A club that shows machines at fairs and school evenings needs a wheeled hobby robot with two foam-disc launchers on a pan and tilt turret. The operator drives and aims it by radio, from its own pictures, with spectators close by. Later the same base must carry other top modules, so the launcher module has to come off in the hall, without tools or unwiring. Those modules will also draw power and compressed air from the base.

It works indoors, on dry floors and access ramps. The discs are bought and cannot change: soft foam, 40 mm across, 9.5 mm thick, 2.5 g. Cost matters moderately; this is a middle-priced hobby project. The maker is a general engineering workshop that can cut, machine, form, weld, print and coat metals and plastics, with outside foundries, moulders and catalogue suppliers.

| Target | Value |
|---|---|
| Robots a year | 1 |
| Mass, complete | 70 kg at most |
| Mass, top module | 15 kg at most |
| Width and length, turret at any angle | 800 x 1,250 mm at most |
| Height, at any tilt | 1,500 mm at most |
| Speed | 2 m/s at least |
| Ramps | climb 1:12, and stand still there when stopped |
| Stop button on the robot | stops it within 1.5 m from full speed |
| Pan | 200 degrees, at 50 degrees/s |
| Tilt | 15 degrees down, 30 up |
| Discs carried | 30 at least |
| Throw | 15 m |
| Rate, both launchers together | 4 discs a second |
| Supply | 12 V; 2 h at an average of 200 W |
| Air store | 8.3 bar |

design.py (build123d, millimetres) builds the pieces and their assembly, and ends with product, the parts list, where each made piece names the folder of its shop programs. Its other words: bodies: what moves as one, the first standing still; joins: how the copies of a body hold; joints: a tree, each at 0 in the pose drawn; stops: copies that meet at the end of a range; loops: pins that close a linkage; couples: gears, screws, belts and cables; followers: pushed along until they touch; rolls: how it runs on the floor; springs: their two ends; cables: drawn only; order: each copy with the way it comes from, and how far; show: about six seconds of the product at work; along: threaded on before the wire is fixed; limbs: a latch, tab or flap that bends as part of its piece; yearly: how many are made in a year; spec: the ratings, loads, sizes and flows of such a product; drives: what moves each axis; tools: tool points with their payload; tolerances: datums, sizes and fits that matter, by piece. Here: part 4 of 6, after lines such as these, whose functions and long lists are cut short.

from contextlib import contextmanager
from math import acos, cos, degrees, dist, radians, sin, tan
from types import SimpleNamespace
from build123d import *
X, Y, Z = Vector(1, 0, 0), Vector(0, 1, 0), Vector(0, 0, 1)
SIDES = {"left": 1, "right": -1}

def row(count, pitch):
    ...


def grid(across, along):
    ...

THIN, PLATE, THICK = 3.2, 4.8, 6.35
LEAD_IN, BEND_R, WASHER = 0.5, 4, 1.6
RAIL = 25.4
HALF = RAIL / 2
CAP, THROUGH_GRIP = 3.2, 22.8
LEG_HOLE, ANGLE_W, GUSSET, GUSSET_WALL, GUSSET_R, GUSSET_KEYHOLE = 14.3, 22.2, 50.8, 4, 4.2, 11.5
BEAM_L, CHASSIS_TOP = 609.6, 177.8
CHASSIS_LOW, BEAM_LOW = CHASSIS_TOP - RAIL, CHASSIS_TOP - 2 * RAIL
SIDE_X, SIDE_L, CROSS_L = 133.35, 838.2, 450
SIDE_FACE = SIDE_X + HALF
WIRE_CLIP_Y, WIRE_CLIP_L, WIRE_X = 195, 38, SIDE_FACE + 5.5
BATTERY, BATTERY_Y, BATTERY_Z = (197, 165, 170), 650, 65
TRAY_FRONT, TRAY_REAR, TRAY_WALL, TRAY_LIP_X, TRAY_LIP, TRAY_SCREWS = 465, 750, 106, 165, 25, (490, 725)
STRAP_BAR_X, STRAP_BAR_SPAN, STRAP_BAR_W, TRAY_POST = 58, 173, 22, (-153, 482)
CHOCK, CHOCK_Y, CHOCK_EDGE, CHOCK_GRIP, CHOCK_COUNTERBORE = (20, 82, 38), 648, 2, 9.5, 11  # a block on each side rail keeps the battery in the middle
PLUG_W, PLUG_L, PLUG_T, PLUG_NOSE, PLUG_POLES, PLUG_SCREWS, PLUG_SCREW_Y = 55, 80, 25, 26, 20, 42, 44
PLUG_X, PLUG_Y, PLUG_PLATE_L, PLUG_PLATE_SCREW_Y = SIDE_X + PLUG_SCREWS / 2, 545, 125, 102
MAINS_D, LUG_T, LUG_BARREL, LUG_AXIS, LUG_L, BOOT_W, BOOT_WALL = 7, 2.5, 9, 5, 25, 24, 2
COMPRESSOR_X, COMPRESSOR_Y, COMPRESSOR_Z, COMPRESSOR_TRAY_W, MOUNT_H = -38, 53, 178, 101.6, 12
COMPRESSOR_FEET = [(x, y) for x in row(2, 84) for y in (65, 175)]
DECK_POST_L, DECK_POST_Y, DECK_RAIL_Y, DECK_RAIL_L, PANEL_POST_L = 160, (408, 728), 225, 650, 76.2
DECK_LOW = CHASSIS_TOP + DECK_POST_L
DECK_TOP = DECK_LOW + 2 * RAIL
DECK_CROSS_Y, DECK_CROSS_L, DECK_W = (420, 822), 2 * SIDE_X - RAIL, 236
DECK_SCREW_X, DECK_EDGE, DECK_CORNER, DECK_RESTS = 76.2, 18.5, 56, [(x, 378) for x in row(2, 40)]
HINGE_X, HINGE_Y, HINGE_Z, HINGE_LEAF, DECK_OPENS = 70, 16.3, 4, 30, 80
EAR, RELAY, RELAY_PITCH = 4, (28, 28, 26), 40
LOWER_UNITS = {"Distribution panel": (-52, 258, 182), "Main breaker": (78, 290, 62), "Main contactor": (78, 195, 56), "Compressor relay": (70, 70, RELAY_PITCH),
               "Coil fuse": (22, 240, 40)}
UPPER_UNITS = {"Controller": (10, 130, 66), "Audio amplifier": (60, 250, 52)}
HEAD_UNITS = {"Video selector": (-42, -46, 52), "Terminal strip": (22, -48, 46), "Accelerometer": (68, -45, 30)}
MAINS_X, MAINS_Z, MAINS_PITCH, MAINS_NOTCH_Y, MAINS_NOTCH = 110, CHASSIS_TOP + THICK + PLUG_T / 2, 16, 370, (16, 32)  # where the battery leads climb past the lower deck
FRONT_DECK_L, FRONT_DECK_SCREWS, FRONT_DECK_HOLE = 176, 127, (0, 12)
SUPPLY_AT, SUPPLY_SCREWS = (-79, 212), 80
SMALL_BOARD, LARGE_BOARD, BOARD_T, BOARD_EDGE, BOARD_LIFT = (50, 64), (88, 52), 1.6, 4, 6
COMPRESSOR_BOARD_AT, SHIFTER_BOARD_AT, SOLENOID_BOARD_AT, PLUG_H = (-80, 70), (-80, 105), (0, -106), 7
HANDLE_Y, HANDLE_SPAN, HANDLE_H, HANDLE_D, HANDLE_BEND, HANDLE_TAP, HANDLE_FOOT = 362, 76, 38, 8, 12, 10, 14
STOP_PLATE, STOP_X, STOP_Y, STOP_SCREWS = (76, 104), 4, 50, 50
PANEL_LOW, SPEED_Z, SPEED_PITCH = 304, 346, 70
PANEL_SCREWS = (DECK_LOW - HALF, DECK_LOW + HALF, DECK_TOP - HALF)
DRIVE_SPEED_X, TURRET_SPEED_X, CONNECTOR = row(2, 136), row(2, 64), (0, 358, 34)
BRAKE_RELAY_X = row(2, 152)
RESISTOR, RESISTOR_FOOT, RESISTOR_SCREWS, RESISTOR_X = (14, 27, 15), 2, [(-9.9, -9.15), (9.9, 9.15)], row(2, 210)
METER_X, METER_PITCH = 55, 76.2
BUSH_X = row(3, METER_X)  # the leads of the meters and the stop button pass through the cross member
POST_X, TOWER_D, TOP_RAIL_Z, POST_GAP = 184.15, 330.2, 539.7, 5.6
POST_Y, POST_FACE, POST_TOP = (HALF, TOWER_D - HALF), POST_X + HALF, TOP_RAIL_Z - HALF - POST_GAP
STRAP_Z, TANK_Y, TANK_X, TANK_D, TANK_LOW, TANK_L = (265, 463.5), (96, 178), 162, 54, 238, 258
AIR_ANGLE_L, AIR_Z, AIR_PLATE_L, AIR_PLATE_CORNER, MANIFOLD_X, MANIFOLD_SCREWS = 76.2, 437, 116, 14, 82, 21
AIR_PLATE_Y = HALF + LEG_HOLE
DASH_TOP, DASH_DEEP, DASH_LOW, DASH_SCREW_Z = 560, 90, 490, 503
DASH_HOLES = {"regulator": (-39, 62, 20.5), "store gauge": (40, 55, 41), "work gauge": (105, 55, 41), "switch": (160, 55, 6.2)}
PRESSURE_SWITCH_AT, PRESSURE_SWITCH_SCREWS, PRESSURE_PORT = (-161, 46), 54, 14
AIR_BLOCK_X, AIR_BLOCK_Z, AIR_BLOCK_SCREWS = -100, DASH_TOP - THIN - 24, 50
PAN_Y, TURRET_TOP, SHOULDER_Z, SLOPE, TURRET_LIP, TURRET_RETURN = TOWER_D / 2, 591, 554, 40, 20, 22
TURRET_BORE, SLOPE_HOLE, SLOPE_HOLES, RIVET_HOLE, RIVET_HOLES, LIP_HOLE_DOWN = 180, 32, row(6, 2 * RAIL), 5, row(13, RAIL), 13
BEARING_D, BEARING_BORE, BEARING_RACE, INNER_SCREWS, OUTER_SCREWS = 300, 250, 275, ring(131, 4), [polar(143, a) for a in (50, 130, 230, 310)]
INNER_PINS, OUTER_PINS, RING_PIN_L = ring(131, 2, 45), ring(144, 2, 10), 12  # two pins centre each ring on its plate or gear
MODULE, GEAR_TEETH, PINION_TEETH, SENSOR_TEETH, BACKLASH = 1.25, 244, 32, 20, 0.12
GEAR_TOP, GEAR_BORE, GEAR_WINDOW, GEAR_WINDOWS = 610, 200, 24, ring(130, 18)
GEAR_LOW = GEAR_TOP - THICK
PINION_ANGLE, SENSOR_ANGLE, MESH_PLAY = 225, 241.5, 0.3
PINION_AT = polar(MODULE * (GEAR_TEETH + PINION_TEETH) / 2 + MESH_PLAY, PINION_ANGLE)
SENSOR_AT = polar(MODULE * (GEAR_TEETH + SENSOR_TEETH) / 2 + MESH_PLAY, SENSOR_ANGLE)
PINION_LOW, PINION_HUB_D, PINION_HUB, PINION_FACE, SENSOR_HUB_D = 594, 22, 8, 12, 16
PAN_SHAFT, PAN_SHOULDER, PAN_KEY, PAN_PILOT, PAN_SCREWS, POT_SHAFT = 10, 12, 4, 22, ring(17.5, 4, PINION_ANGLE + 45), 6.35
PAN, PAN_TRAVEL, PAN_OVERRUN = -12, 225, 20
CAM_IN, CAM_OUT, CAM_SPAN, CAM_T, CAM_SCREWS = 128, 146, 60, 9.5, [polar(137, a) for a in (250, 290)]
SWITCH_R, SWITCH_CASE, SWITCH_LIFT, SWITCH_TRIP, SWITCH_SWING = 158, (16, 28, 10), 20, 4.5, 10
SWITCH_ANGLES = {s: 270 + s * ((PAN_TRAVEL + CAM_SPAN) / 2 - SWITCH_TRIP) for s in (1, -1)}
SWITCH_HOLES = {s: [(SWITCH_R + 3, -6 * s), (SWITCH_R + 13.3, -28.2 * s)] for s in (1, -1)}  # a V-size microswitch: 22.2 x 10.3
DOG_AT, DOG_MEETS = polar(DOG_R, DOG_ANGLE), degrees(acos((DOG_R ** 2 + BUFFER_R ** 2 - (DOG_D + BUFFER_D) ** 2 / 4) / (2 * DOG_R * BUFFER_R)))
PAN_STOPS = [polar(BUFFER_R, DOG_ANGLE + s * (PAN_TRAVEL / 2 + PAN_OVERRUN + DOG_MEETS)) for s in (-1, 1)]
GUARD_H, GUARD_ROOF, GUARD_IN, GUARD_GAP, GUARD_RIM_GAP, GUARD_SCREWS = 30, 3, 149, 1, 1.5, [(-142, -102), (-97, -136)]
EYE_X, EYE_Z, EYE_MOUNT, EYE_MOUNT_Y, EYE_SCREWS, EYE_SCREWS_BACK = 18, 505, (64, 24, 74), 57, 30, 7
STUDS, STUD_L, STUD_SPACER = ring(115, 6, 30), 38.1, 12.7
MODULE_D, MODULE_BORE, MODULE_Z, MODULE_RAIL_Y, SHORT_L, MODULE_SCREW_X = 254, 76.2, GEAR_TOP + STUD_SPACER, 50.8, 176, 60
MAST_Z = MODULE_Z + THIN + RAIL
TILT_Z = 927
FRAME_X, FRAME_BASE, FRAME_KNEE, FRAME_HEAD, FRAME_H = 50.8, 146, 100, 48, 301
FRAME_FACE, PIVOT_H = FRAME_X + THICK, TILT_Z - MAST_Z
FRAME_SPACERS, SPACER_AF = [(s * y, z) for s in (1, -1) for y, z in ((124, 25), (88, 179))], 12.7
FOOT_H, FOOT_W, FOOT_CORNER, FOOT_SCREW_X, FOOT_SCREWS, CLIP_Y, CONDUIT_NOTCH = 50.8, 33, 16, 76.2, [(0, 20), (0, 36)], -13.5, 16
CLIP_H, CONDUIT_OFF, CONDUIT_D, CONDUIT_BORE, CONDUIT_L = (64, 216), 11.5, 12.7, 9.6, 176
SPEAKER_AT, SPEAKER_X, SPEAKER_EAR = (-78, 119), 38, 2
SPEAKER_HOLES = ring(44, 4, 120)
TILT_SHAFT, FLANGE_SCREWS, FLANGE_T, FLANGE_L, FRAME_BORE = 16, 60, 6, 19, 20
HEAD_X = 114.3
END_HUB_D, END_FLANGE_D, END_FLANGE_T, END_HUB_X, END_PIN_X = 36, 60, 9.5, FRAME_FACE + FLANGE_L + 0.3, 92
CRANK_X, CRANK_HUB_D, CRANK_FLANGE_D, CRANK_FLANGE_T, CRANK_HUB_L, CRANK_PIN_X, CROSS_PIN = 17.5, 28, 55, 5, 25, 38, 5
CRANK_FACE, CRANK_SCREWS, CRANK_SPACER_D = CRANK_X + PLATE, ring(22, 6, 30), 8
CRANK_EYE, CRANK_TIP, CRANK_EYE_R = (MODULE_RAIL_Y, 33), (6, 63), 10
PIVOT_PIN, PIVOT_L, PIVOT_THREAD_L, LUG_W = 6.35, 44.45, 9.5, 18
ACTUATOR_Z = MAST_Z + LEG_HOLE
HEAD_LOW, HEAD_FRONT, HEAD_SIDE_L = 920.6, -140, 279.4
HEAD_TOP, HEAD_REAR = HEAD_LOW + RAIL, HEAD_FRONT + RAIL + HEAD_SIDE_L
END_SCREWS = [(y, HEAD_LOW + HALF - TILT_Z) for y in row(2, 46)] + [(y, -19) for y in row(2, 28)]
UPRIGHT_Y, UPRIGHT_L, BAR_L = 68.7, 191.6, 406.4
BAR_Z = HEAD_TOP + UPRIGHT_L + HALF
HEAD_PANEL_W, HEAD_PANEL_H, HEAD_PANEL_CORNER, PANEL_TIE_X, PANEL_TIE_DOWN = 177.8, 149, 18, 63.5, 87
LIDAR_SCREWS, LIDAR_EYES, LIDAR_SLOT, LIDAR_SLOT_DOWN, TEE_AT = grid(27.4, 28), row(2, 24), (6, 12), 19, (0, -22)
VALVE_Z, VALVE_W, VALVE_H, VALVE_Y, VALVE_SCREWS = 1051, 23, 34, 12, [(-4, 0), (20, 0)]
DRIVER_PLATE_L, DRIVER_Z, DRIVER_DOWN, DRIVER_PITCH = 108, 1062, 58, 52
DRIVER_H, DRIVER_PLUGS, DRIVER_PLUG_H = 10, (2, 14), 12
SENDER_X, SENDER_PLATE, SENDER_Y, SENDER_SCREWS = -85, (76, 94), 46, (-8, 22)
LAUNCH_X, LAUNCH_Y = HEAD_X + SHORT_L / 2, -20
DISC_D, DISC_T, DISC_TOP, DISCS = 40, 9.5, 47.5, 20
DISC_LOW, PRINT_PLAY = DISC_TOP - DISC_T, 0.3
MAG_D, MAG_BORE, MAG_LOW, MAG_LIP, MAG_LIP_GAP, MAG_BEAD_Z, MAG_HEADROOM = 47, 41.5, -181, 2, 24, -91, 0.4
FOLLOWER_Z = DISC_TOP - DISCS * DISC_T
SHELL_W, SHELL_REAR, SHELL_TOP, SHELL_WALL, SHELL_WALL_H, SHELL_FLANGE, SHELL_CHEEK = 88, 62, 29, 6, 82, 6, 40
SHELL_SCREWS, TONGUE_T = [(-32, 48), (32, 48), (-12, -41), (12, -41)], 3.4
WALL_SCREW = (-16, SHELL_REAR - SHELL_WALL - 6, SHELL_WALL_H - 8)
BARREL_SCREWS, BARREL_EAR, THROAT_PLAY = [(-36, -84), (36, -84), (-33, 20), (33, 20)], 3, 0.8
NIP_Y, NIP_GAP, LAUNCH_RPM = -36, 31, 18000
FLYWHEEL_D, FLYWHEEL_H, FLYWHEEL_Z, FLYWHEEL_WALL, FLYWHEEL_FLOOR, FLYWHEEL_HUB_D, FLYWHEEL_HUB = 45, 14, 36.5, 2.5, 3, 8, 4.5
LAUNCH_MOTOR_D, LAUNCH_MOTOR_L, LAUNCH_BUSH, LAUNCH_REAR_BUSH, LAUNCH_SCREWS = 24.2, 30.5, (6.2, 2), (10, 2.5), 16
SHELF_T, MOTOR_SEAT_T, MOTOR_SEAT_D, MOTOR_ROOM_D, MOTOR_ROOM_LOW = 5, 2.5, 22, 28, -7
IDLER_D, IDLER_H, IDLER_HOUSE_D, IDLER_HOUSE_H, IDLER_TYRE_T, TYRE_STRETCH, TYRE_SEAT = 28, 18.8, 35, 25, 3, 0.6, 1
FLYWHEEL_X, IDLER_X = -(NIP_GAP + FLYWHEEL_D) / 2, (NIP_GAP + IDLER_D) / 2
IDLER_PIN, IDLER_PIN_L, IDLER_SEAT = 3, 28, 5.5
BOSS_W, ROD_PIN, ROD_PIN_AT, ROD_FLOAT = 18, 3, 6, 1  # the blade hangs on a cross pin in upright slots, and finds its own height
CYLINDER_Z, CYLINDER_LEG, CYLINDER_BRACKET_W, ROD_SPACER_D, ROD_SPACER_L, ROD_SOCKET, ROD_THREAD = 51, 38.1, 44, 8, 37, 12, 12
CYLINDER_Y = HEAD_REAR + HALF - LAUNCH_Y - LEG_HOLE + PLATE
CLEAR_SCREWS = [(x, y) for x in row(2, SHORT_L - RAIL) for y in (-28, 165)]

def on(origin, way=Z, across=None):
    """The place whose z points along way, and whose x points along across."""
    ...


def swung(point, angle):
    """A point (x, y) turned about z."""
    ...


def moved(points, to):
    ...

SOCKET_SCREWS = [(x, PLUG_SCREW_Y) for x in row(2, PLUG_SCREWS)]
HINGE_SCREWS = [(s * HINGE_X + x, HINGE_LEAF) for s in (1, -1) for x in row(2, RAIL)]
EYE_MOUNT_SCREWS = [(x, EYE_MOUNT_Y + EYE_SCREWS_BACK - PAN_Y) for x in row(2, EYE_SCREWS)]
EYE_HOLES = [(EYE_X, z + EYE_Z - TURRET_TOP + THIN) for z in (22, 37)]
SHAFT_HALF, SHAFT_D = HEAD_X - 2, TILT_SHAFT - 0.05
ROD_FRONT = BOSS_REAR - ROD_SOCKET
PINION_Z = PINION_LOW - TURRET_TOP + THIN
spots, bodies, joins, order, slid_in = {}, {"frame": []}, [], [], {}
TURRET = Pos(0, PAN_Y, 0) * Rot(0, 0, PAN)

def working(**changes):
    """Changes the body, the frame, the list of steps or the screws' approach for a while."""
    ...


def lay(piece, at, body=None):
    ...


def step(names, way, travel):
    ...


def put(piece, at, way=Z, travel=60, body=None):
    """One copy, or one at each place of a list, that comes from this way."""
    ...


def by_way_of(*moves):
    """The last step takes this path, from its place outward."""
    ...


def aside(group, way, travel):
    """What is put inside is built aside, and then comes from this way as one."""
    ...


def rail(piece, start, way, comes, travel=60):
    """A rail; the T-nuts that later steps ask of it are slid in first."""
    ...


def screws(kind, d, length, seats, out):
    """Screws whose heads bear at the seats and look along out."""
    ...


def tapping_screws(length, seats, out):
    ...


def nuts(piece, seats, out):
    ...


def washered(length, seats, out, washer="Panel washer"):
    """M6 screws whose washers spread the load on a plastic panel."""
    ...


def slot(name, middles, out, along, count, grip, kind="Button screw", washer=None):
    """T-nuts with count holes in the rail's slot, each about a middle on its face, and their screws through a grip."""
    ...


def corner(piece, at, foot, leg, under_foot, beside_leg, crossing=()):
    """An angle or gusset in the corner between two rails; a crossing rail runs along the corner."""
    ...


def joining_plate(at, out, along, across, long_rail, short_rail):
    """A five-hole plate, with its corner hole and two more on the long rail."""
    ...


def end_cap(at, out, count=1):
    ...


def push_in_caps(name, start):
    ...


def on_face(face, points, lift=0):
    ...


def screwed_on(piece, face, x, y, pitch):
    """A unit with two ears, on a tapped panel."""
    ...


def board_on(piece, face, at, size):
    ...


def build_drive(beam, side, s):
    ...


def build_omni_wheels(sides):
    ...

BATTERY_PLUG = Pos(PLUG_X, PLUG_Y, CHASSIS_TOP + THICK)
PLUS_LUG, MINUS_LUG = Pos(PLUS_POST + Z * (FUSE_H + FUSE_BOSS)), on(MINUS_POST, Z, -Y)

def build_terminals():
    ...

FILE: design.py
def build_chassis():
    beam = rail("Front beam", (-BEAM_L / 2, HALF, CHASSIS_LOW), X, Z)
    for side, s in SIDES.items():
        end_cap((s * BEAM_L / 2, HALF, CHASSIS_LOW), X * s, 2)
        build_drive(beam, side, s)
    sides = {s: rail("Side rail", (s * SIDE_X, RAIL, CHASSIS_TOP - HALF), Y, Z) for s in (1, -1)}
    cross = rail("Cross member", (-CROSS_L / 2, POST_Y[1], CHASSIS_TOP + HALF), X, Z)
    for s, name in sides.items():
        for way in (1, -1):
            corner("Corner angle", (s * SIDE_X + way * HALF, RAIL, CHASSIS_TOP - HALF), Y, X * way, name, beam)
        corner("Corner angle", (s * SIDE_X, TOWER_D, CHASSIS_TOP), Y, Z, name, cross, [cross])
        end_cap((s * SIDE_X, RAIL + SIDE_L, CHASSIS_TOP - HALF), Y)
        end_cap((s * CROSS_L / 2, POST_Y[1], CHASSIS_TOP + HALF), X * s)
        joins.append([put("Wire clip", on((s * SIDE_FACE, WIRE_CLIP_Y, CHASSIS_TOP - HALF), Z, X * s), X * s, 15), name, "snap"])
    build_omni_wheels(sides)

    put("Compressor tray", Pos(COMPRESSOR_X, 0, BEAM_LOW), -Z, 100)
    slot(beam, [(COMPRESSOR_X + x, HALF, BEAM_LOW) for x in row(2, DECK_SCREW_X)], -Z, X, 1, THIN)
    slot(cross, [(COMPRESSOR_X + x, TOWER_D, CHASSIS_TOP + HALF) for x in row(2, DECK_SCREW_X)], Y, X, 1, THIN)
    feet = [Vector(COMPRESSOR_X + x, COMPRESSOR_Y + y, BEAM_LOW) for x, y in COMPRESSOR_FEET]
    nuts("Compressor mount", feet, Z)
    step([lay(piece, Pos(COMPRESSOR_X, COMPRESSOR_Y, COMPRESSOR_Z)) for piece in ("Compressor", "Compressor cover")], Z, 120)
    joins.append(["Compressor cover-1", "Compressor-1", "press"])  # it comes fitted to the compressor
    screws("Cap screw", 5, 25, [f - Z * THIN for f in feet], -Z)
    put("Lock nut M5", [Pos(f + Z * (MOUNT_H + 3)) for f in feet], Z, 10)

    with aside("battery tray", -Z, 60):
        put("Battery tray", Pos(0, BATTERY_Y, BATTERY_Z))
        put("Cable post", Pos(*TRAY_POST, CHASSIS_LOW))
        screws("Button screw", 4, 12, [(*TRAY_POST, CHASSIS_LOW - THIN)], -Z)
    for s, name in sides.items():
        slot(name, [(s * SIDE_X, y, CHASSIS_LOW) for y in TRAY_SCREWS], -Z, Y, 1, THIN)
        chock = Vector(s * (SIDE_X - HALF), CHOCK_Y, CHASSIS_TOP - HALF)
        put("Battery chock", on(chock, X * -s, Y * -s), X * -s, 20)
        with working(clear=CHOCK[0]):
            slot(name, chock, X * -s, Y, 2, CHOCK_GRIP)
    step([lay(piece, Pos(0, BATTERY_Y, BATTERY_Z)) for piece in ("Battery", "Battery lid")], Z, 150)
    top, bolts = BATTERY_Z + BATTERY[2], moved(grid(2 * STRAP_BAR_X, STRAP_BAR_SPAN), (0, BATTERY_Y))
    put("Battery bar", [Pos(s * STRAP_BAR_X, BATTERY_Y, top) for s in (1, -1)])
    put("Battery rod", [Pos(*p, top + THICK + 8.5) for p in bolts], Z, 210)
    nuts("Lock nut M6", [(*p, top + THICK) for p in bolts], Z)
    nuts("Lock nut M6", [(*p, BATTERY_Z - THIN) for p in bolts], -Z)
    build_terminals()
    put("Connector plate", BATTERY_PLUG * Pos(0, 0, -THICK), Z, 20)
    slot(sides[1], (SIDE_X, PLUG_Y + PLUG_PLATE_SCREW_Y, CHASSIS_TOP), Z, Y, 2, THICK)
    step([lay("Battery socket", BATTERY_PLUG), lay("Battery plug", BATTERY_PLUG, "battery plug")], Z, 60)
    screws("Button screw", 6, 30, on_face(BATTERY_PLUG, SOCKET_SCREWS, PLUG_T), Z)
    return beam, sides, cross


LOWER_DECK, UPPER_DECK = Pos(0, DECK_CROSS_Y[0], DECK_LOW), Pos(0, DECK_CROSS_Y[0], DECK_TOP)
CONTROLLER_PANEL, FRONT_DECK = on((0, DECK_RAIL_Y - THICK, 0), -Y), Pos(0, DECK_RAIL_Y + FRONT_DECK_L / 2, DECK_TOP)
PANEL_BACK = on((0, DECK_RAIL_Y, 0), Y, -X)
STOP_BOX = Pos(STOP_X, DECK_CROSS_Y[1] + STOP_Y, DECK_TOP + PLATE)


def build_electronics(sides):
    posts = {}
    with aside("electronics module", Z, 200):
        front = rail("Deck cross member", (-DECK_CROSS_L / 2, DECK_CROSS_Y[0], DECK_LOW + RAIL), X, Z)
        rails = {s: rail("Deck rail", (s * SIDE_X, DECK_RAIL_Y, DECK_LOW + RAIL), Y, X * s) for s in (1, -1)}
        rear = rail("Deck cross member", (-DECK_CROSS_L / 2, DECK_CROSS_Y[1], DECK_LOW + RAIL), X, Z)
        for s, name in rails.items():
            screws("Button screw", 6, 40, [(s * SIDE_FACE, DECK_CROSS_Y[0], DECK_TOP - HALF)], X * s)
            joining_plate((s * SIDE_X, DECK_CROSS_Y[1], DECK_TOP), Z, -Y, X * -s, name, rear)
            for y, along in zip(DECK_POST_Y, (Y, -Y)):
                posts[s, y] = rail("Deck post", (s * SIDE_X, y, DECK_LOW), -Z, -Z)
                joining_plate((s * SIDE_FACE, y, DECK_LOW + HALF), X * s, along, -Z, name, posts[s, y])
            posts[s] = rail("Panel post", (s * SIDE_X, DECK_RAIL_Y + HALF, DECK_LOW), -Z, -Z)
            strip = [Vector(s * SIDE_FACE, DECK_RAIL_Y + HALF, z) for z in PANEL_SCREWS]
            put("Joining strip", on(strip[1], X * s, Z), X * s, 15)
            slot(name, strip[1:], X * s, Y, 1, PLATE)
            slot(posts[s], strip[0], X * s, Z, 1, PLATE)

        clamp = Vector(SIDE_X - HALF, DECK_POST_Y[1], MAINS_Z)
        put("Lead clamp", on(clamp, Z, -X), -X, 20)
        slot(posts[1, DECK_POST_Y[1]], clamp + Z * 2 * MAINS_PITCH, -X, Z, 1, PLATE)
        for bush in put("Cable bush", [on((x, DECK_CROSS_Y[1] - HALF, DECK_LOW + HALF), -Y) for x in BUSH_X], -Y, 35):
            joins.append([bush, rear, "press"])
        with aside("lower deck", -Z, 80):
            put("Lower deck", LOWER_DECK * Pos(0, 0, -THICK))
            for piece, spot in LOWER_UNITS.items():
                screwed_on(piece, LOWER_DECK, *spot)
            board_on("Compressor board", LOWER_DECK, COMPRESSOR_BOARD_AT, SMALL_BOARD)
            nuts("Deck rest", on_face(LOWER_DECK, DECK_RESTS), Z)
            washered(16, on_face(LOWER_DECK, DECK_RESTS, -THICK), -Z)
        for name, y in zip((front, rear), DECK_CROSS_Y):
            slot(name, [(x, y, DECK_LOW) for x in row(2, 2 * DECK_SCREW_X)], -Z, X, 1, THICK, washer="Panel washer")

        with aside("controller panel", -Y, 60):
            put("Controller panel", CONTROLLER_PANEL * Pos(0, PANEL_LOW, -THICK))
            for piece, face, places, pitch in (("Speed controller", CONTROLLER_PANEL, DRIVE_SPEED_X, SPEED_PITCH), ("Turret controller", PANEL_BACK, TURRET_SPEED_X, SPEED_PITCH),
                                               ("Brake relay", PANEL_BACK, BRAKE_RELAY_X, RELAY_PITCH)):
                for x in places:
                    screwed_on(piece, face, x, SPEED_Z, pitch)
            for x in RESISTOR_X:
                put("Brake resistor", PANEL_BACK * Pos(x, SPEED_Z), Y, 30)
                screws("Cap screw", 3, 8, on_face(PANEL_BACK, moved(RESISTOR_SCREWS, (x, SPEED_Z)), RESISTOR_FOOT), Y)
            screwed_on("Module connector", CONTROLLER_PANEL, *CONNECTOR)
        washered(20, on_face(CONTROLLER_PANEL, [(s * SIDE_X, z) for s in (1, -1) for z in PANEL_SCREWS[1:]]), -Y)
        for s in (1, -1):
            slot(posts[s], (s * SIDE_X, DECK_RAIL_Y, PANEL_SCREWS[0]), -Y, Z, 1, THICK, washer="Panel washer")
        put("Front deck", FRONT_DECK)
        for s, name in rails.items():
            slot(name, on_face(FRONT_DECK, [(s * SIDE_X, y) for y in row(2, FRONT_DECK_SCREWS)]), Z, Y, 1, THICK, washer="Panel washer")

        with aside("upper deck", Z, 60), working(body="deck"):
            put("Upper deck", UPPER_DECK * Pos(0, 0, -THICK))
            for piece, spot in UPPER_UNITS.items():
                screwed_on(piece, UPPER_DECK, *spot)
            board_on("Level shifter board", UPPER_DECK, SHIFTER_BOARD_AT, SMALL_BOARD)
            put("Servo supply", UPPER_DECK * Pos(*SUPPLY_AT, 0))
            joins.append([put("Deck vent", UPPER_DECK * Pos(0, HANDLE_Y, 0), Z, 15), "Upper deck-1", "snap"])
            put("Handle", UPPER_DECK * Pos(0, HANDLE_Y, 0))
            screws("Button screw", 4, 12, on_face(UPPER_DECK, moved([(0, y) for y in row(2, SUPPLY_SCREWS)], SUPPLY_AT) + [(x, HANDLE_Y) for x in row(2, HANDLE_SPAN)], -THICK), -Z)
            for s in (1, -1):
                hinge = UPPER_DECK * Pos(s * HINGE_X, HINGE_Y, HINGE_Z)
                step([lay("Hinge leaf", hinge), lay("Hinge base", hinge, "frame")], Z, 30)
            screws("Button screw", 4, 16, on_face(UPPER_DECK, HINGE_SCREWS, HINGE_Z), Z)
            nuts("Lock nut M4", on_face(UPPER_DECK, HINGE_SCREWS, -THICK), -Z)
        slot(front, [(s * HINGE_X, DECK_CROSS_Y[0], DECK_TOP) for s in (1, -1)], Z, X, 2, THIN)

        with aside("stop button", Z, 30):
            put("Stop plate", Pos(STOP_X, DECK_CROSS_Y[1], DECK_TOP))
            step([lay(piece, STOP_BOX) for piece in ("Stop box", "Stop collar", "Stop button")], Z, 30)
            screws("Button screw", 4, 12, on_face(STOP_BOX, [(0, y) for y in row(2, STOP_SCREWS)], -PLATE), -Z)
        slot(rear, (STOP_X, DECK_CROSS_Y[1], DECK_TOP), Z, X, 2, PLATE)
        for s in (1, -1):
            face = Vector(s * METER_X, DECK_CROSS_Y[1] + HALF, DECK_LOW + HALF)
            put("Panel meter", on(face, Y), Y, 30)
            slot(rear, [face + X * x for x in row(2, METER_PITCH)], Y, X, 1, PLATE)
    for s, name in sides.items():
        for y, along in zip(DECK_POST_Y, (Y, -Y)):
            joining_plate((s * SIDE_FACE, y, CHASSIS_TOP - HALF), X * s, along, Z, name, posts[s, y])


DASH, AIR_BLOCK = Pos(0, TOWER_D, DASH_TOP), Pos(AIR_BLOCK_X, TOWER_D + THIN, AIR_BLOCK_Z)
MANIFOLD = Pos(MANIFOLD_X, AIR_PLATE_Y + PLATE, AIR_Z)
VENT = Pos(HALF - POST_X, POST_Y[1], STRAP_Z[1])


def build_tower(beam, cross):
    posts = {}
    for s in (1, -1):
        front = posts[s, 0] = rail("Front post", (s * POST_X, POST_Y[0], CHASSIS_TOP), Z, Z)
        rear = posts[s, 1] = rail("Rear post", (s * POST_X, POST_Y[1], CHASSIS_TOP + RAIL), Z, Z)
        for way in (1, -1):
            with working(clear=63):
                corner("Gusset", (s * POST_X + way * HALF, POST_Y[0], CHASSIS_TOP), X * way, Z, beam, front)
                corner("Corner angle", (s * POST_X + way * HALF, POST_Y[1], CHASSIS_TOP + RAIL), X * way, Z, cross, rear)
        clips = []
        for z in STRAP_Z:
            put("Tower strap", on((s * POST_FACE + PLATE * (s - 1) / 2, 0, z), X), X * s, 20)
            for name, y in zip((front, rear), POST_Y):
                slot(name, (s * POST_FACE, y, z), X * s, Z, 1, PLATE)
            clips.append(put("Tank clip", [on((s * TANK_X, y, z), Z, X * s) for y in TANK_Y], X * -s, 15))
            screws("Button screw", 5, 10, [(s * (POST_FACE + PLATE), y, z) for y in TANK_Y], X * s)
        tanks = put("Air tank", [Pos(s * TANK_X, y, TANK_LOW) for y in TANK_Y], Z, 300)
        joins.extend([clip, tank, "clamp"] for level in clips for clip, tank in zip(level, tanks))

    seat = Vector(POST_X - HALF, AIR_PLATE_Y, AIR_Z)
    with aside("air inlet", -X, 30):
        put("Air plate", on(seat + Y * PLATE, -Y))
        put("Wide angle", on(seat, Z, -X), -Y, 20)
        screws("Button screw", 6, 20, [seat + Vector(-LEG_HOLE, -PLATE, z) for z in row(3, RAIL)], -Y)
        nuts("Lock nut M6", [seat + Vector(-LEG_HOLE, PLATE, z) for z in row(3, RAIL)], Y)
        put("Manifold", MANIFOLD, Y, 30)
        screws("Button screw", 4, 12, [(MANIFOLD_X + x, AIR_PLATE_Y, AIR_Z + 7) for x in row(2, MANIFOLD_SCREWS)], -Y)
        put("Relief valve", MANIFOLD * Pos(0, 14, 38), Z, 20)
        put("Quick coupler", MANIFOLD * on((0, 14, -34), -Z), -Z, 20)
    slot(posts[1, 0], seat - Y * LEG_HOLE, -X, Z, 3, PLATE)
    joins.append([*step([lay("Vent lever", VENT), lay("Vent valve", VENT)], X, 20), "press"])
    slot(posts[-1, 1], VENT.position, X, Z, 1, THROUGH_GRIP)
    return posts


def build_dashboard(posts):
    with aside("air dashboard", Y, 30):
        put("Dashboard", DASH)
        put("Air block", AIR_BLOCK, Y, 100)
        screws("Button screw", 4, 10, [AIR_BLOCK.position + Vector(x, -THIN, 0) for x in row(2, AIR_BLOCK_SCREWS)], -Y)
        put("Pressure switch", DASH * Pos(*PRESSURE_SWITCH_AT, 0))
        screws("Button screw", 4, 10, on_face(DASH, moved([(0, y) for y in row(2, PRESSURE_SWITCH_SCREWS)], PRESSURE_SWITCH_AT), -THIN), -Z)
        for piece, nut, hole in (("Regulator", "Regulator nut", "regulator"), ("Compressor switch", "Switch nut", "switch")):
            put(piece, DASH * Pos(*DASH_HOLES[hole][:2], -THIN), -Z, 30)
            put(nut, DASH * Pos(*DASH_HOLES[hole][:2], 0), Z, 30)
        gauges = [DASH * Pos(*DASH_HOLES[hole][:2], 0) for hole in ("store gauge", "work gauge")]
        put("Pressure gauge", gauges, Z, 50)
        put("Gauge nut", [g * on((0, 0, -THIN), -Z) for g in gauges], -Z, 40)
    for s in (1, -1):
        slot(posts[s, 1], (s * POST_X, TOWER_D, DASH_SCREW_Z), Y, Z, 1, THIN)


PLATE_TOP = Pos(0, PAN_Y, TURRET_TOP)
PAN_MOTOR, POTENTIOMETER = PLATE_TOP * Pos(*PINION_AT, -THIN), PLATE_TOP * Pos(*SENSOR_AT, -THIN)
LIMIT_SWITCHES = {s: PLATE_TOP * Rot(0, 0, SWITCH_ANGLES[s]) * on((0, 0, SWITCH_LIFT + SWITCH_CASE[2] / 2), Z * s) for s in (1, -1)}

def pin_ring(name, plate, starts, way):
    """Spring pins, driven through the plate or gear into the turntable's ring."""
    for pin in put("Ring pin", [on(p, way) for p in starts], -way, 20):
        joins.extend([pin, other, "press"] for other in (name, plate))


def in_mesh(angle, count):
    """The turn of a small gear that stands at this angle round the large one, and whose gaps meet its teeth."""
    return Rot(0, 0, angle - 180 + (180 + (angle - PAN) * GEAR_TEETH % 360) / count)


def build_turret(posts):
    with aside("turret", Z, 160):
        put("Turret plate", PLATE_TOP)
        tops = {s: rail("Top rail", (s * POST_X, 0, TOP_RAIL_Z), Y, -Y, TOWER_D + 10) for s in (1, -1)}
        for s, name in tops.items():
            slot(name, [(s * POST_FACE, PAN_Y + y, TOP_RAIL_Z) for y in RIVET_HOLES[::6]], X * s, Y, 1, THIN)
            nuts("Washer M6", [(s * POST_X, 0, TOP_RAIL_Z)], -Y)
            screws("Button screw", 6, 12, [(s * POST_X, -WASHER, TOP_RAIL_Z)], -Y)
            for k in (0, 1):
                joining_plate((s * (POST_X - HALF), POST_Y[k], TOP_RAIL_Z), X * -s, Y * (1 - 2 * k), -Z, name, None)
        step([lay("Turntable inner ring", PLATE_TOP), lay("Turntable outer ring", TURRET * Pos(0, 0, TURRET_TOP), "turret")], Z, 30)
        pin_ring("Turntable inner ring-1", "Turret plate-1", on_face(PLATE_TOP, INNER_PINS, -THIN), Z)
        stop_posts = nuts("Buffer post", on_face(PLATE_TOP, PAN_STOPS), Z)
        nuts("Buffer screw, thread lock", on_face(PLATE_TOP, PAN_STOPS, -THIN), -Z)
        joins.extend([buffer, post, "press"] for buffer, post in zip(nuts("Pan buffer", on_face(PLATE_TOP, PAN_STOPS), Z), stop_posts))
        put("Turntable screw, thread lock", [on(p, -Z) for p in on_face(PLATE_TOP, INNER_SCREWS, -THIN)], -Z, 20)
        with aside("tower camera", -Z, 30):
            put("Camera mount", Pos(0, EYE_MOUNT_Y, TURRET_TOP - THIN))
            face = EYE_MOUNT_Y - EYE_MOUNT[1] / 2
            step([lay(piece, Pos(EYE_X, face, EYE_Z)) for piece in ("Tower camera", "Tower camera lens")], -Y, 30)
            screws("Button screw", 4, 12, [(x, face + THICK, z + TURRET_TOP - THIN) for x, z in EYE_HOLES], Y)
        tapping_screws(13, on_face(PLATE_TOP, EYE_MOUNT_SCREWS), Z)

        pinion = PAN_MOTOR * in_mesh(PINION_ANGLE, PINION_TEETH)
        step([lay("Pan motor", PAN_MOTOR), lay("Pan motor shaft", pinion, "pan pinion")], -Z, 50)
        screws("Cap screw", 4, 10, on_face(PAN_MOTOR, PAN_SCREWS, THIN), Z)
        with working(body="pan pinion"):
            put("Pinion key", pinion * Pos(PAN_SHAFT / 2 - 2.4, 0, PINION_Z + 2), pinion.x_axis.direction, 6)
            put("Pan pinion", pinion * Pos(0, 0, PINION_Z), Z, 40)
            nuts("Pinion set screw, thread lock", on_face(pinion, [(-PAN_SHAFT / 2 - 6 + 0.015, 0)], PINION_Z + PINION_HUB / 2), -pinion.x_axis.direction)
        sensor = POTENTIOMETER * in_mesh(SENSOR_ANGLE, SENSOR_TEETH)
        step([lay("Potentiometer", POTENTIOMETER), lay("Potentiometer shaft", sensor, "pan sensor")], -Z, 40)
        put("Potentiometer nut", POTENTIOMETER * Pos(0, 0, THIN), Z, 30)
        with working(body="pan sensor"):
            put("Sensor gear", sensor * Pos(0, 0, PINION_Z), Z, 40)
            nuts("Sensor set screw, thread lock", on_face(sensor, [(-POT_SHAFT / 2 - 5 + 0.015, 0)], PINION_Z + PINION_HUB / 2), -sensor.x_axis.direction)

        with working(body="turret", frame=TURRET):
            with aside("turret gear", Z, 40):
                put("Turret gear", Pos(0, 0, GEAR_LOW))
                put("Module stud", [on((*p, GEAR_LOW), -Z) for p in STUDS], -Z, 50)
                put("Stud spacer", [Pos(*p, GEAR_TOP) for p in STUDS], Z, 40)
                nuts("Pan dog", [(*DOG_AT, GEAR_LOW)], -Z)
                nuts("Dog screw, thread lock", [(*DOG_AT, GEAR_TOP)], Z)
                put("Limit cam", Pos(0, 0, GEAR_TOP))
                screws("Button screw", 4, 14, [(*p, GEAR_TOP + CAM_T) for p in CAM_SCREWS], Z)
            pin_ring("Turntable outer ring-1", "Turret gear-1", [(*p, GEAR_TOP) for p in OUTER_PINS], -Z)
            screws("Button screw", 5, 14, [(*p, GEAR_TOP) for p in OUTER_SCREWS], Z)
        put("Gear guard", PLATE_TOP)
        screws("Cap screw", 3, 35, on_face(PLATE_TOP, GUARD_SCREWS, GUARD_H), Z)
        for side, s in SIDES.items():
            holes = [swung(p, SWITCH_ANGLES[s]) for p in SWITCH_HOLES[s]]
            nuts("Switch spacer", on_face(PLATE_TOP, holes), Z)
            step([lay("Limit switch", LIMIT_SWITCHES[s]), lay("Limit switch lever", LIMIT_SWITCHES[s], f"{side} limit lever")], Z, 30)
            screws("Cap screw", 3, 35, on_face(PLATE_TOP, holes, SWITCH_LIFT + SWITCH_CASE[2]), Z)
    for (s, k), name in posts.items():
        slot(name, (s * (POST_X - HALF), POST_Y[k], TOP_RAIL_Z - 1.5 * RAIL), X * -s, Z, 2, PLATE)


ACTUATOR = Pos(0, MODULE_RAIL_Y, ACTUATOR_Z)
PIVOT = Vector(0, 0, TILT_Z)
CONDUIT_X, CONDUIT_LOW = FRAME_FACE + CONDUIT_OFF, MAST_Z + (sum(CLIP_H) - CONDUIT_L) / 2


def pivot_pin(at):
    for s in (1, -1):
        put("Pivot spacer", on(at + X * s * (LUG_W / 2 + 0.1), X * s), Y, 25)
    put("Pivot screw", on(at + X * CRANK_FACE, -X), X, 60)
    nuts("Lock nut M5", [at - X * CRANK_FACE], -X)


def build_crank():
    """Plates and hubs are threaded on the shaft, which lines them up, and are pinned before they are screwed together."""
    with aside("crank and actuator", Z, 40):
        with working(body="head"):
            shaft = put("Tilt shaft", on(PIVOT, X))
            put("Crank plate", on(PIVOT + X * CRANK_X, X), X, SHAFT_HALF)
            nuts("Crank spacer", [PIVOT + Vector(CRANK_X, *p) for p in CRANK_SCREWS], -X)
            put("Crank plate", on(PIVOT - X * CRANK_FACE, X), -X, SHAFT_HALF)
            for s in (1, -1):
                put("Crank hub", on(PIVOT + X * s * CRANK_FACE, X * s), X * s, SHAFT_HALF)
                joins.append([put("Crank pin", on(PIVOT + Vector(s * CRANK_PIN_X, -CRANK_HUB_D / 2, 0), Y), -Y, 50), shaft, "press"])
                screws("Cap screw", 4, 20, [PIVOT + Vector(s * (CRANK_FACE + CRANK_FLANGE_T), *p) for p in CRANK_SCREWS], X * s)
        step([lay("Actuator case", ACTUATOR, "actuator"), lay("Actuator collar", ACTUATOR, "actuator"),
              lay("Actuator rod", ACTUATOR, "actuator rod"), lay("Lead screw", ACTUATOR, "lead screw")], Y, 60)
        with working(body="head"):
            pivot_pin(PIVOT + Vector(0, *CRANK_EYE))
    return shaft


def build_mast():
    put("Module plate", Pos(0, 0, MODULE_Z))
    rails = {}
    for s in (1, -1):
        start = (-SHORT_L / 2, s * MODULE_RAIL_Y, MAST_Z - HALF)
        rails[s] = rail("Short rail", start, X, Z)
        slot(rails[s], [(x, s * MODULE_RAIL_Y, MODULE_Z + THIN) for x in row(2, 2 * MODULE_SCREW_X)], -Z, X, 1, THIN)
        push_in_caps(rails[s], start)
    put("Module socket", Location(), Z, 40)
    slot(rails[-1], (0, -MODULE_RAIL_Y, MAST_Z), Z, X, 2, PLATE)
    for s in (1, -1):
        corner("Corner angle", (s * CRANK_X, MODULE_RAIL_Y, MAST_Z), Z, X * s, None, rails[1])
    shaft = build_crank()
    pivot_pin(ACTUATOR.position)

    for s in (1, -1):
        with aside(f"A-frame {(3 - s) // 2}", X * s, SHAFT_HALF - FRAME_X + 20):
            put("A-frame", on((s * FRAME_X + THICK * (s - 1) / 2, 0, MAST_Z), X))
            put("Frame foot", on((s * FRAME_FACE, 0, MAST_Z), Z, X * s), X * s, 20)
            screws("Button screw", 4, 10, [(s * (FRAME_FACE + THIN), y, MAST_Z + z) for y, z in FOOT_SCREWS], X * s)
            clips = put("Conduit clip", [on((s * FRAME_FACE, 0, MAST_Z + z), Z * s, X * s) for z in CLIP_H], X * s, 20)
            screws("Button screw", 4, 10, [(s * (FRAME_FACE + EAR), CLIP_Y, MAST_Z + z) for z in CLIP_H], X * s)
            conduit = put("Conduit", Pos(s * CONDUIT_X, 0, CONDUIT_LOW), Z, CONDUIT_L + 10)
            joins.extend([clip, conduit, "clamp"] for clip in clips)
            put("Flange bearing", on(PIVOT + X * s * FRAME_FACE, X * s), X * s, 20)
            screws("Button screw", 6, 20, [PIVOT + Vector(s * (FRAME_FACE + FLANGE_T), y, 0) for y in row(2, FLANGE_SCREWS)], X * s)
            nuts("Lock nut M6", [PIVOT + Vector(s * FRAME_X, y, 0) for y in row(2, FLANGE_SCREWS)], X * -s)
        for way, name in rails.items():
            slot(name, (s * FOOT_SCREW_X, way * MODULE_RAIL_Y, MAST_Z), Z, X, 1, THIN)

    middle = Vector(0, SPEAKER_AT[0], MAST_Z + SPEAKER_AT[1])
    rods, flange = [middle + Vector(0, *p) for p in SPEAKER_HOLES], SPEAKER_X + SPEAKER_EAR
    with aside("speakers", -Y, 130):
        put("Speaker", on(middle, X))
        nuts("Speaker standoff", [p + X * SPEAKER_X for p in rods], -X)
        put("Speaker", on(middle, -X) * Rot(0, 0, 30), -X, 50)
        for s in (1, -1):
            screws("Button screw", 4, 10, [p + X * s * flange for p in rods[2:]], X * s)
    for s in (1, -1):
        put("Speaker spacer", [on(p + X * s * flange, X * s) for p in rods[:2]], -Y, 60)
        screws("Button screw", 4, 30, [p + X * s * FRAME_FACE for p in rods[:2]], X * s)
    for y, z in FRAME_SPACERS:
        put("Frame spacer", on((-FRAME_X, y, MAST_Z + z), X, Z), Y * y, 60)
    for s in (1, -1):
        screws("Button screw", 6, 20, [(s * (FRAME_FACE + THIN * (z < FOOT_H)), y, MAST_Z + z) for y, z in FRAME_SPACERS], X * s)
    return shaft


def launcher_frame(s):
    return Pos(s * LAUNCH_X, LAUNCH_Y, HEAD_LOW)


CYLINDER = on((0, CYLINDER_Y, CYLINDER_Z), -Y)
LAUNCH_MOTOR = Pos(FLYWHEEL_X, NIP_Y, SHELL_TOP)


def build_launcher(side, s):
    z, low = HEAD_LOW + HALF, s * LAUNCH_X - SHORT_L / 2
    front = rail("Short rail", (low, HEAD_FRONT + HALF, z), X, Z)
    sides = {way: rail("Launcher side rail", (s * LAUNCH_X + way * (SHORT_L / 2 - HALF), HEAD_FRONT + RAIL, z), Y, Y) for way in (1, -1)}
    rear = rail("Launcher rear rail", (low, HEAD_REAR + HALF, z), X, Y)
    for way, name in sides.items():
        x = s * LAUNCH_X + way * (SHORT_L / 2 - HALF)
        joining_plate((x, HEAD_FRONT + HALF, HEAD_LOW), -Z, X * -way, Y, front, name)
        screws("Button screw", 6, 40, [(x, HEAD_REAR + RAIL, z)], Y)
    push_in_caps(front, (low, HEAD_FRONT + HALF, z))
    push_in_caps(rear, (low, HEAD_REAR + HALF, z))
    put("Hub block", on((s * HEAD_X, 0, HEAD_LOW), Z, X * s), -Z, 20)
    slot(sides[-s], (s * (HEAD_X + HALF), 0, HEAD_LOW), -Z, Y, 1, THROUGH_GRIP)
    put("End hub", on(PIVOT + X * s * HEAD_X, X * -s, Y * -s), X * -s, 20)
    slot(sides[-s], [(s * HEAD_X, y, z) for y, _ in END_SCREWS[:2]], X * -s, Y, 1, END_FLANGE_T, "Cap screw")
    screws("Cap screw", 6, 20, [PIVOT + Vector(s * (HEAD_X - END_FLANGE_T), *p) for p in END_SCREWS[2:]], X * -s)

    with working(frame=TURRET * launcher_frame(s)):
        put("Launcher plate", Location(), -Z, 30)
        for way, name in sides.items():
            slot(name, [(x, y, 0) for x, y in CLEAR_SCREWS if x * way > 0], -Z, Y, 1, THICK, washer="Panel washer")
        with aside(f"{side} shell", Z, 90):
            put("Launcher shell", Location())
            tapping_screws(13, [WALL_SCREW], -Y)
        tapping_screws(16, [(*p, -THICK) for p in SHELL_SCREWS], -Z)
        put("Idler pin", Pos(IDLER_X, NIP_Y, SHELL_TOP - IDLER_SEAT), Z, 20)
        with working(body=f"{side} idler"), aside(f"{side} idler with its tyre", Z, 40):
            idler = put("Idler", Pos(IDLER_X, NIP_Y, SHELL_TOP + PRINT_PLAY))
            joins.append([put("Idler tyre", Pos(IDLER_X, NIP_Y, SHELL_TOP + PRINT_PLAY + TYRE_SEAT), Z, 25), idler, "press"])
        with aside(f"{side} barrel", Z, 70):
            put("Barrel", Location())
            rotor = step([lay("Launch motor", LAUNCH_MOTOR), lay("Launch motor rotor", LAUNCH_MOTOR, f"{side} launch wheel")], -Z, 30)[1]
            nuts("Launch motor screw, thread lock", on_face(LAUNCH_MOTOR, [(0, y) for y in row(2, LAUNCH_SCREWS)], MOTOR_SEAT_T), Z)
            joins.append([put("Launch wheel", Pos(FLYWHEEL_X, NIP_Y, FLYWHEEL_Z), Z, 40, f"{side} launch wheel"), rotor, "press"])
        tapping_screws(13, [(*p, SHELL_TOP + BARREL_EAR) for p in BARREL_SCREWS], Z)

        with aside(f"{side} pusher", Y, 60):
            put("Cylinder bracket", on((0, CYLINDER_Y - PLATE, RAIL), X, Y))
            step([lay("Air cylinder", CYLINDER), lay("Piston rod", CYLINDER, f"{side} pusher")], Y, 50)
            put("Cylinder elbow", CYLINDER, Y, 15)
            put("Cylinder nut", CYLINDER * Pos(0, 0, PLATE), -Y, 40)
            with working(body=f"{side} pusher"):
                put("Rod nut", on((0, ROD_FRONT + ROD_SPACER_L, CYLINDER_Z), Y), -Y, 20)
                spacer = put("Rod spacer", on((0, ROD_FRONT, CYLINDER_Z), Y), -Y, 20)
                put("Push rod", Location(), -Y, 20)
                joins.append([put("Rod pin", on((-BOSS_W / 2, ROD_FRONT + ROD_PIN_AT, CYLINDER_Z), X), -X, 25), spacer, "press"])
        slot(rear, (0, CYLINDER_Y - PLATE + LEG_HOLE, RAIL), Z, X, 2, PLATE)
    return sides[-s]


def load_magazine(side, s):
    with working(frame=TURRET * launcher_frame(s), body=f"{side} magazine"), aside(f"{side} magazine", -Z, 120):
        tube = put("Magazine", Location())
        # The top disc is a body of its own; the others rise with the follower as one
        for k in range(DISCS):
            put("Foam disc", Pos(0, 0, DISC_LOW - k * DISC_T), -Z, DISC_TOP - MAG_LOW - k * DISC_T + 5, f"{side} stack" if k else f"{side} shot")
        put("Follower", Pos(0, 0, FOLLOWER_Z), -Z, 60, f"{side} stack")
        put("Feed spring", Pos(0, 0, MAG_LOW), -Z, 60)
        joins.append([put("Magazine cap", Pos(0, 0, MAG_LOW), -Z, 20), tube, "glue"])


FRONT_PANEL, REAR_PANEL = on((0, UPRIGHT_Y - HALF - THICK, BAR_Z), -Y), on((0, UPRIGHT_Y + HALF + THICK, BAR_Z), Y, -X)
PANEL_INSIDE = on((0, UPRIGHT_Y + HALF, BAR_Z), -Y)
TRANSMITTER = Pos(SENDER_X, UPRIGHT_Y + SENDER_Y, BAR_Z + HALF + PLATE)
VALVES = {s: Pos(s * (HEAD_X + VALVE_W / 2), VALVE_Y, VALVE_Z) for s in (1, -1)}
CAMERAS = {s: Pos(s * (BAR_L / 2 + LEG_HOLE), UPRIGHT_Y, BAR_Z - HALF) for s in (1, -1)}
DRIVERS = {s: on((s * (HEAD_X + RAIL + THICK), UPRIGHT_Y, DRIVER_Z), X * s, Y * s) for s in (1, -1)}


def build_head(shaft):
    uprights = {}
    for side, s in SIDES.items():
        x = s * (HEAD_X + HALF)
        with aside(f"{side} launcher", X * s, 60):
            inner = build_launcher(side, s)
            name = uprights[s] = rail("Upright", (x, UPRIGHT_Y, HEAD_TOP), Z, Z)
            for way in (1, -1):
                corner("Gusset", (x, UPRIGHT_Y + way * HALF, HEAD_TOP), Y * way, Z, inner, name)
            put("Driver plate", DRIVERS[s] * Pos(0, 0, -THICK), X * s, 10)
            slot(name, (x + s * HALF, UPRIGHT_Y, DRIVER_Z), X * s, Z, 1, THICK, washer="Panel washer")
            driver = DRIVERS[s] * Pos(0, -DRIVER_DOWN, 0)
            step([lay("Launch motor driver", driver)] + [lay("Driver plug", driver * Pos(0, y, DRIVER_H)) for y in DRIVER_PLUGS], Y, 60)
            screws("Button screw", 3, 10, on_face(DRIVERS[s], [(0, y - DRIVER_DOWN) for y in row(2, DRIVER_PITCH)], EAR), X * s)
            with aside(f"{side} valve", X * -s, 20):
                put("Valve plate", on((s * HEAD_X - PLATE * (s + 1) / 2, UPRIGHT_Y, VALVE_Z), X))
                step([lay("Air valve", VALVES[s]), lay("Valve coil", VALVES[s]), lay("Valve plug", VALVES[s] * on((0, -42, 0), Z * s, X * s))], X * s, 20)
                screws("Cap screw", 4, 35, [(s * (HEAD_X + VALVE_W), VALVE_Y + y, VALVE_Z + z) for y, z in VALVE_SCREWS], X * s)
                nuts("Lock nut M4", [(s * (HEAD_X - PLATE), VALVE_Y + y, VALVE_Z + z) for y, z in VALVE_SCREWS], X * -s)
                put("Silencer", VALVES[s] * Pos(0, 7, VALVE_H / 2), Z, 20)
                put("Straight fitting", VALVES[s] * Pos(0, 24, VALVE_H / 2), Z, 20)
                put("Elbow fitting", VALVES[s] * on((0, 12, -VALVE_H / 2), -Z, X * s), -Z, 20)
            slot(name, (s * HEAD_X, UPRIGHT_Y, VALVE_Z), X * -s, Z, 2, PLATE)
        joins.append([put("End pin", on(PIVOT + Vector(s * END_PIN_X, -END_HUB_D / 2, 0), Y), -Y, 50), shaft, "press"])

    bar = rail("Top bar", (-BAR_L / 2, UPRIGHT_Y, BAR_Z), X, Z)
    for s, name in uprights.items():
        for way in (1, -1):
            corner("Corner angle", (s * (HEAD_X + HALF) + way * HALF, UPRIGHT_Y, BAR_Z - HALF), X * way, -Z, bar, name)
        put("Corner angle", on((s * BAR_L / 2, UPRIGHT_Y, BAR_Z - HALF), Y * -s, X * s), X * s, 20)
        screws("Button screw", 6, 16, [(s * (BAR_L / 2 + PLATE), UPRIGHT_Y, BAR_Z)], X * s)
        camera = step([lay("Aiming camera", CAMERAS[s]), lay("Camera lens", CAMERAS[s])], -Z, 20)[0]
        screws("Button screw", 6, 12, [CAMERAS[s].position + Z * PLATE], Z)
        adaptor, plug = (put(piece, CAMERAS[s] * on((0, 39, -14), X * -s), X * -s, 20) for piece in ("Video adaptor", "Video plug"))
        joins.extend([[adaptor, camera, "press"], [plug, adaptor, "press"]])  # held by their spring contacts

    ties = [(s * PANEL_TIE_X, -PANEL_TIE_DOWN) for s in (1, -1)]
    with aside("rear panel", Y, 40):
        put("Rear panel", REAR_PANEL * Pos(0, 0, -THICK))
        for piece, spot in HEAD_UNITS.items():
            screwed_on(piece, REAR_PANEL, *spot)
        board_on("Solenoid board", REAR_PANEL, SOLENOID_BOARD_AT, LARGE_BOARD)
        put("Tube tee", PANEL_INSIDE * Pos(*TEE_AT, 0), -Y, 20)
        screws("Cap screw", 3, 20, on_face(PANEL_INSIDE, [TEE_AT], 14), -Y)
        nuts("Panel standoff", on_face(PANEL_INSIDE, ties), -Y)
        washered(16, on_face(REAR_PANEL, ties), Y, "Washer M6")
    with aside("front panel", -Y, 20):
        put("Front panel", FRONT_PANEL * Pos(0, 0, -THICK))
        sensor = FRONT_PANEL * Pos(0, -PANEL_TIE_DOWN, 0)
        step([lay("Range sensor", sensor)] + [lay("Range sensor lens", sensor * Pos(x, 0, 0)) for x in LIDAR_EYES], -Y, 20)
        screws("Button screw", 3, 10, on_face(FRONT_PANEL, moved(LIDAR_SCREWS, (0, -PANEL_TIE_DOWN)), EAR), -Y)
    for way, washer in ((1, "Panel washer"), (-1, None)):
        slot(bar, [(s * PANEL_TIE_X, UPRIGHT_Y + way * HALF, BAR_Z) for s in (1, -1)], Y * way, X, 2, THICK, washer=washer)
    washered(16, on_face(FRONT_PANEL, ties), -Y, "Washer M6")
    with aside("transmitter", Z, 20):
        put("Transmitter plate", Pos(SENDER_X, UPRIGHT_Y, BAR_Z + HALF))
        step([lay("Transmitter", TRANSMITTER), lay("Transmitter face", TRANSMITTER), lay("Antenna", TRANSMITTER * Pos(17, 14, 60))], Z, 20)
        screws("Button screw", 4, 12, on_face(TRANSMITTER, [(0, y) for y in SENDER_SCREWS], -PLATE), -Z)
    slot(bar, (SENDER_X, UPRIGHT_Y, BAR_Z + HALF), Z, X, 3, PLATE)


def build():
    beam, sides, cross = build_chassis()
    build_electronics(sides)
    posts = build_tower(beam, cross)
    build_turret(posts)
    build_dashboard(posts)
    with working(body="turret", frame=TURRET):
        with aside("top module", Z, 60):
            shaft = build_mast()
            with working(body="head"):
                build_head(shaft)
        for p in STUDS:
            put("Thumbnut", Pos(*p, MODULE_Z + THIN))
            by_way_of(Z * 16, Vector(p) * 1.2)
        joins.append([put("Module plug", Location(), -Z, 60), "Module socket-1", "snap"])
        by_way_of(-Z * 180, -Y * 260)
        with working(body="head"):
            for side, s in SIDES.items():
                load_magazine(side, s)


build()


# ==== Wiring and air lines. Leads end on their units, with most plugs and lugs left off
# Supply rails
#   12 V main   battery 50 Ah > fuse 150 A on its post > connector 175 A > breaker 120 A > contactor 200 A > distribution panel; 16 mm2 red and black
#   12 V        16 branches of the panel, 3 to 40 A, listed below; each is rated no higher than its lead
#   6 V 15 A    servo supply on the upper deck, from a 10 A branch by a 1.5 mm2 pair; spare for other top modules
#   5 V, 3.3 V  1 A from the controller, which has a 3 A branch and a 0.5 mm2 two-core
# Loads, running and peak      branch     driver or input                                  cable
#   drive motors, 22 and 71 A  40 A each  speed controllers 80 A on the panel's front      6 mm2 pairs along the side rails, the red lead by way of the brake relay
#   pan motor, 1 and 2 A       7.5 A      right turret controller, limited to 2 A          2.5 mm2 pairs, to it and up the tower
#   tilt actuator, 3 and 4 A   3 A        left turret controller, limited to 4 A           2.5 mm2 pair to it, 0.75 mm2 two-core through the turret
#   launch motors, 1 and 3 A   5 A each   drivers 5 A on the uprights                      1.5 mm2 pairs by the module connector and the conduits, then 0.5 mm2
#   compressor, 10 and 20 A    15 A       relay 30 A, switched by the compressor board     2.5 mm2 pairs under the deck
#   compressor board, meters   3 A each   pressure switch and toggle to the board          0.25 mm2 two-cores
#   valves, 0.25 A                        solenoid board, channels 1 and 4                 two-core from each valve plug
#   speakers                              amplifier on the upper deck                      four-core through the turret
#   pan potentiometer                     buffer and level shifter, then the controller    three-core
#   pan limit switches                    braking limit inputs of the pan's controller     two-core each
#   tower camera                          controller                                       six-core
#   accelerometer, range sensor, video selector, solenoid board, launch drivers' signals, 1 A in all: terminal strip, 0.25 mm2 eight-core in each conduit, on the controller's branch
#   aiming cameras                        video selector, then the transmitter             yellow coax; 12 V from the terminal strip
#   stop button                2 A        breaker > fuse > button > coils of the contactor and both brake relays > minus; it cuts every drive, valve and the compressor; two-core
#   brake resistors, 19 A                 rest contact of each brake relay, to the motor's black lead; 2.5 mm2
# The drives' 71 A is their 20 N m through the worm at 70 %, and flows only when they push against an obstacle. The breakers are thermal: they carry it
# (1.8 x on a branch, 1.2 x on the main) for several seconds, and open on a lasting stall. The controllers ramp from rest to full speed and back in 0.6 s,
# which is 0.39 g and 9 N m a side; the robot would lift its rear wheels at 0.69 g.
# When the stop button or the main breaker opens, the brake relays drop and lay each drive motor across its resistor: 0.4 g from full speed, and a stop in 1.1 m.
# A stalled turret controller holds its limit (10 N m in pan, 33 N at the muzzle) for 0.5 s, and then cuts off. Should it fail, the full stall currents
# of 20 and 5 A are 2.7 and 1.7 x their branches, which open.
# All that crosses into the top module, the air too, goes through the module plug and socket on the pan axis.
# Air: compressor with check valve > braided hose > manifold with relief valve > four tanks in series > air block (store gauge, pressure switch, vent)
#   > regulator (work gauge) > module plug > tee > valves > flow controls > cylinders
#   Hose, tube and fittings up to the regulator are ordered for 10 bar
RED, DARK, YELLOW, GREEN, BRAID = "#c81e28 rubber", "black rubber", "#e8c020 rubber", "#7ac828 rubber", "stainless steel"
TUBE, LEAST_BEND, FREE_BEND = 6.35, 3.3, 90
cables = []


def via(body, *points, frame=None):
    """Corners of a route on one body; what rides on the turret is given in the turret's frame."""
    frame = frame or (Location() if body in ("frame", "deck", "battery plug") else TURRET)
    return [(body, (frame * Pos(Vector(p))).position) for p in points]


def route(corners, radius):
    """The (body, point, direction) at each end of every straight; the corners take this radius, or what their legs have room for."""
    legs = [b[1] - a[1] for a, b in zip(corners, corners[1:])]
    ways = [leg.normalized() for leg in legs]
    turns = [0, *(tan(radians(a.get_angle(b)) / 2) for a, b in zip(ways, ways[1:])), 0]
    rooms = [radius, *(leg.length / (a + b + 1e-6) for leg, a, b in zip(legs, turns, turns[1:])), radius]
    backs = [turn * min(radius, a, b) for turn, a, b in zip(turns, rooms, rooms[1:])]
    points = []
    for k, way in enumerate(ways):
        (body, start), (next_body, end) = corners[k:k + 2]
        points += [(body, start + way * backs[k], way), (next_body, end - way * backs[k + 1], way)][:1 + (legs[k].length > backs[k] + backs[k + 1] + 0.5)]
    return points if (points[-1][1] - corners[-1][1]).length < 0.01 else points + [(*corners[-1], ways[-1])]


def draw(d, finish, points):
    cables.append({"d": d, "finish": finish, "through": [[body, [round(v, 2) for v in at], [round(v, 4) for v in way]] for body, at, way in points]})


def cable(d, finish, *stretches):
    draw(d, finish, route(sum(stretches, []), LEAST_BEND * d))


def loop(d, finish, *stretches):
    """A lead or tube that hangs free, in wide bends."""
    draw(d, finish, route(sum(stretches, []), FREE_BEND))


def pair(d, beside, *stretches, heads=([], [])):
    """A red and a black lead that run side by side, at first along beside; each may come from a head of its own."""
    points, sides = route(sum(stretches, []), (LEAST_BEND + 0.5) * d), [beside]
    for (_, _, a), (_, _, b) in zip(points, points[1:]):
        sides.append(sides[-1] - (a + b) * (b.dot(sides[-1]) / (1 + a.dot(b))))
    for s, finish, head in zip((1, -1), (RED, DARK), heads):
        draw(d, finish, (head and route(head, LEAST_BEND * d)) + [(body, at + side * s * d / 2, way) for (body, at, way), side in zip(points, sides)])


def fixed(*points):
    return via("frame", *points)


def into_plug(face, at, plug, rise):
    """The last two corners of a lead that comes down into a board's socket."""
    return [(face * Pos(at[0] + plug[0], at[1] + plug[1], BOARD_LIFT + BOARD_T + PLUG_H + up)).position for up in (rise, 0)]

def wire_supply():
    stud, bush, notch = DECK_LOW + 29, DECK_LOW + HALF, DECK_CROSS_Y[0] + MAINS_NOTCH_Y
    inner, outer = (PLUG_X + x for x in row(2, PLUG_POLES))
    front, rear, upper = PLUG_Y + PLUG_NOSE - PLUG_L, PLUG_Y + PLUG_L, MAINS_Z + MAINS_PITCH
    plus, minus = ((lug * Pos(LUG_L, 0, LUG_AXIS)).position for lug in (PLUS_LUG, MINUS_LUG))
    for finish, x, high, start in ((RED, outer, 274, [plus, plus + X * 90, (30, 620, 274)]), (DARK, inner, 252, [minus, minus - Y * 50])):
        cable(MAINS_D, finish, fixed(*start, (x, 540, high), (x, front - 30, high)), via("battery plug", (x, front - 30, MAINS_Z), (x, front, MAINS_Z)))
    cable(MAINS_D, RED, fixed((outer, rear, MAINS_Z), (outer, 648, MAINS_Z), (MAINS_X, 702, upper), (MAINS_X, notch - 7, upper), (MAINS_X, notch - 7, stud - 4), (66, 758, stud), (66, 728.5, stud)))
    cable(MAINS_D, DARK, fixed((inner, rear, MAINS_Z), (inner, 642, MAINS_Z), (MAINS_X, 690, MAINS_Z), (MAINS_X, notch + 7, MAINS_Z), (MAINS_X, notch + 7, stud + 6), (50, 783, stud + 6),
                               (-77, 783, stud), (-77, 757, stud)))
    cable(MAINS_D, RED, fixed((66, 691.5, stud + 3), (66, 678, stud + 3), (78, 644, stud + 3), (78, 630.5, stud + 3)))
    cable(MAINS_D, RED, fixed((74.5, 603, stud + 3), (28, 603, stud + 3), (28, 753, stud - 2), (-23, 753, stud - 2)))
    cable(3, RED, fixed((54, 700, 347), (22, 700, 347), (22, 674, 347)))
    cable(3, RED, fixed((22, 646, 347), (22, 619, 347), (57, 619, 347)))
    cable(3, DARK, fixed((57, 611, 345), (8, 611, 345)))
    cable(4, DARK, fixed((24, 872, DECK_TOP + PLATE), (24, 872, 378), (0, 872, bush), (0, 784, bush), (38, 745, 354), (38, 615, 354), (57, 615, 354)))
    meters = DECK_CROSS_Y[1] + HALF
    cable(3, DARK, fixed((-METER_X, meters, bush), (-METER_X, 763, bush)))
    cable(3, DARK, fixed((METER_X, meters, bush), (METER_X, 780, bush), (28, 740, 345), (8, 740, 345)))


def branch(x, low, y=555, z=349):
    """From the front of the distribution panel, down through the lower deck."""
    return fixed((x, 593, z), (x, y, z), (x, y, low))
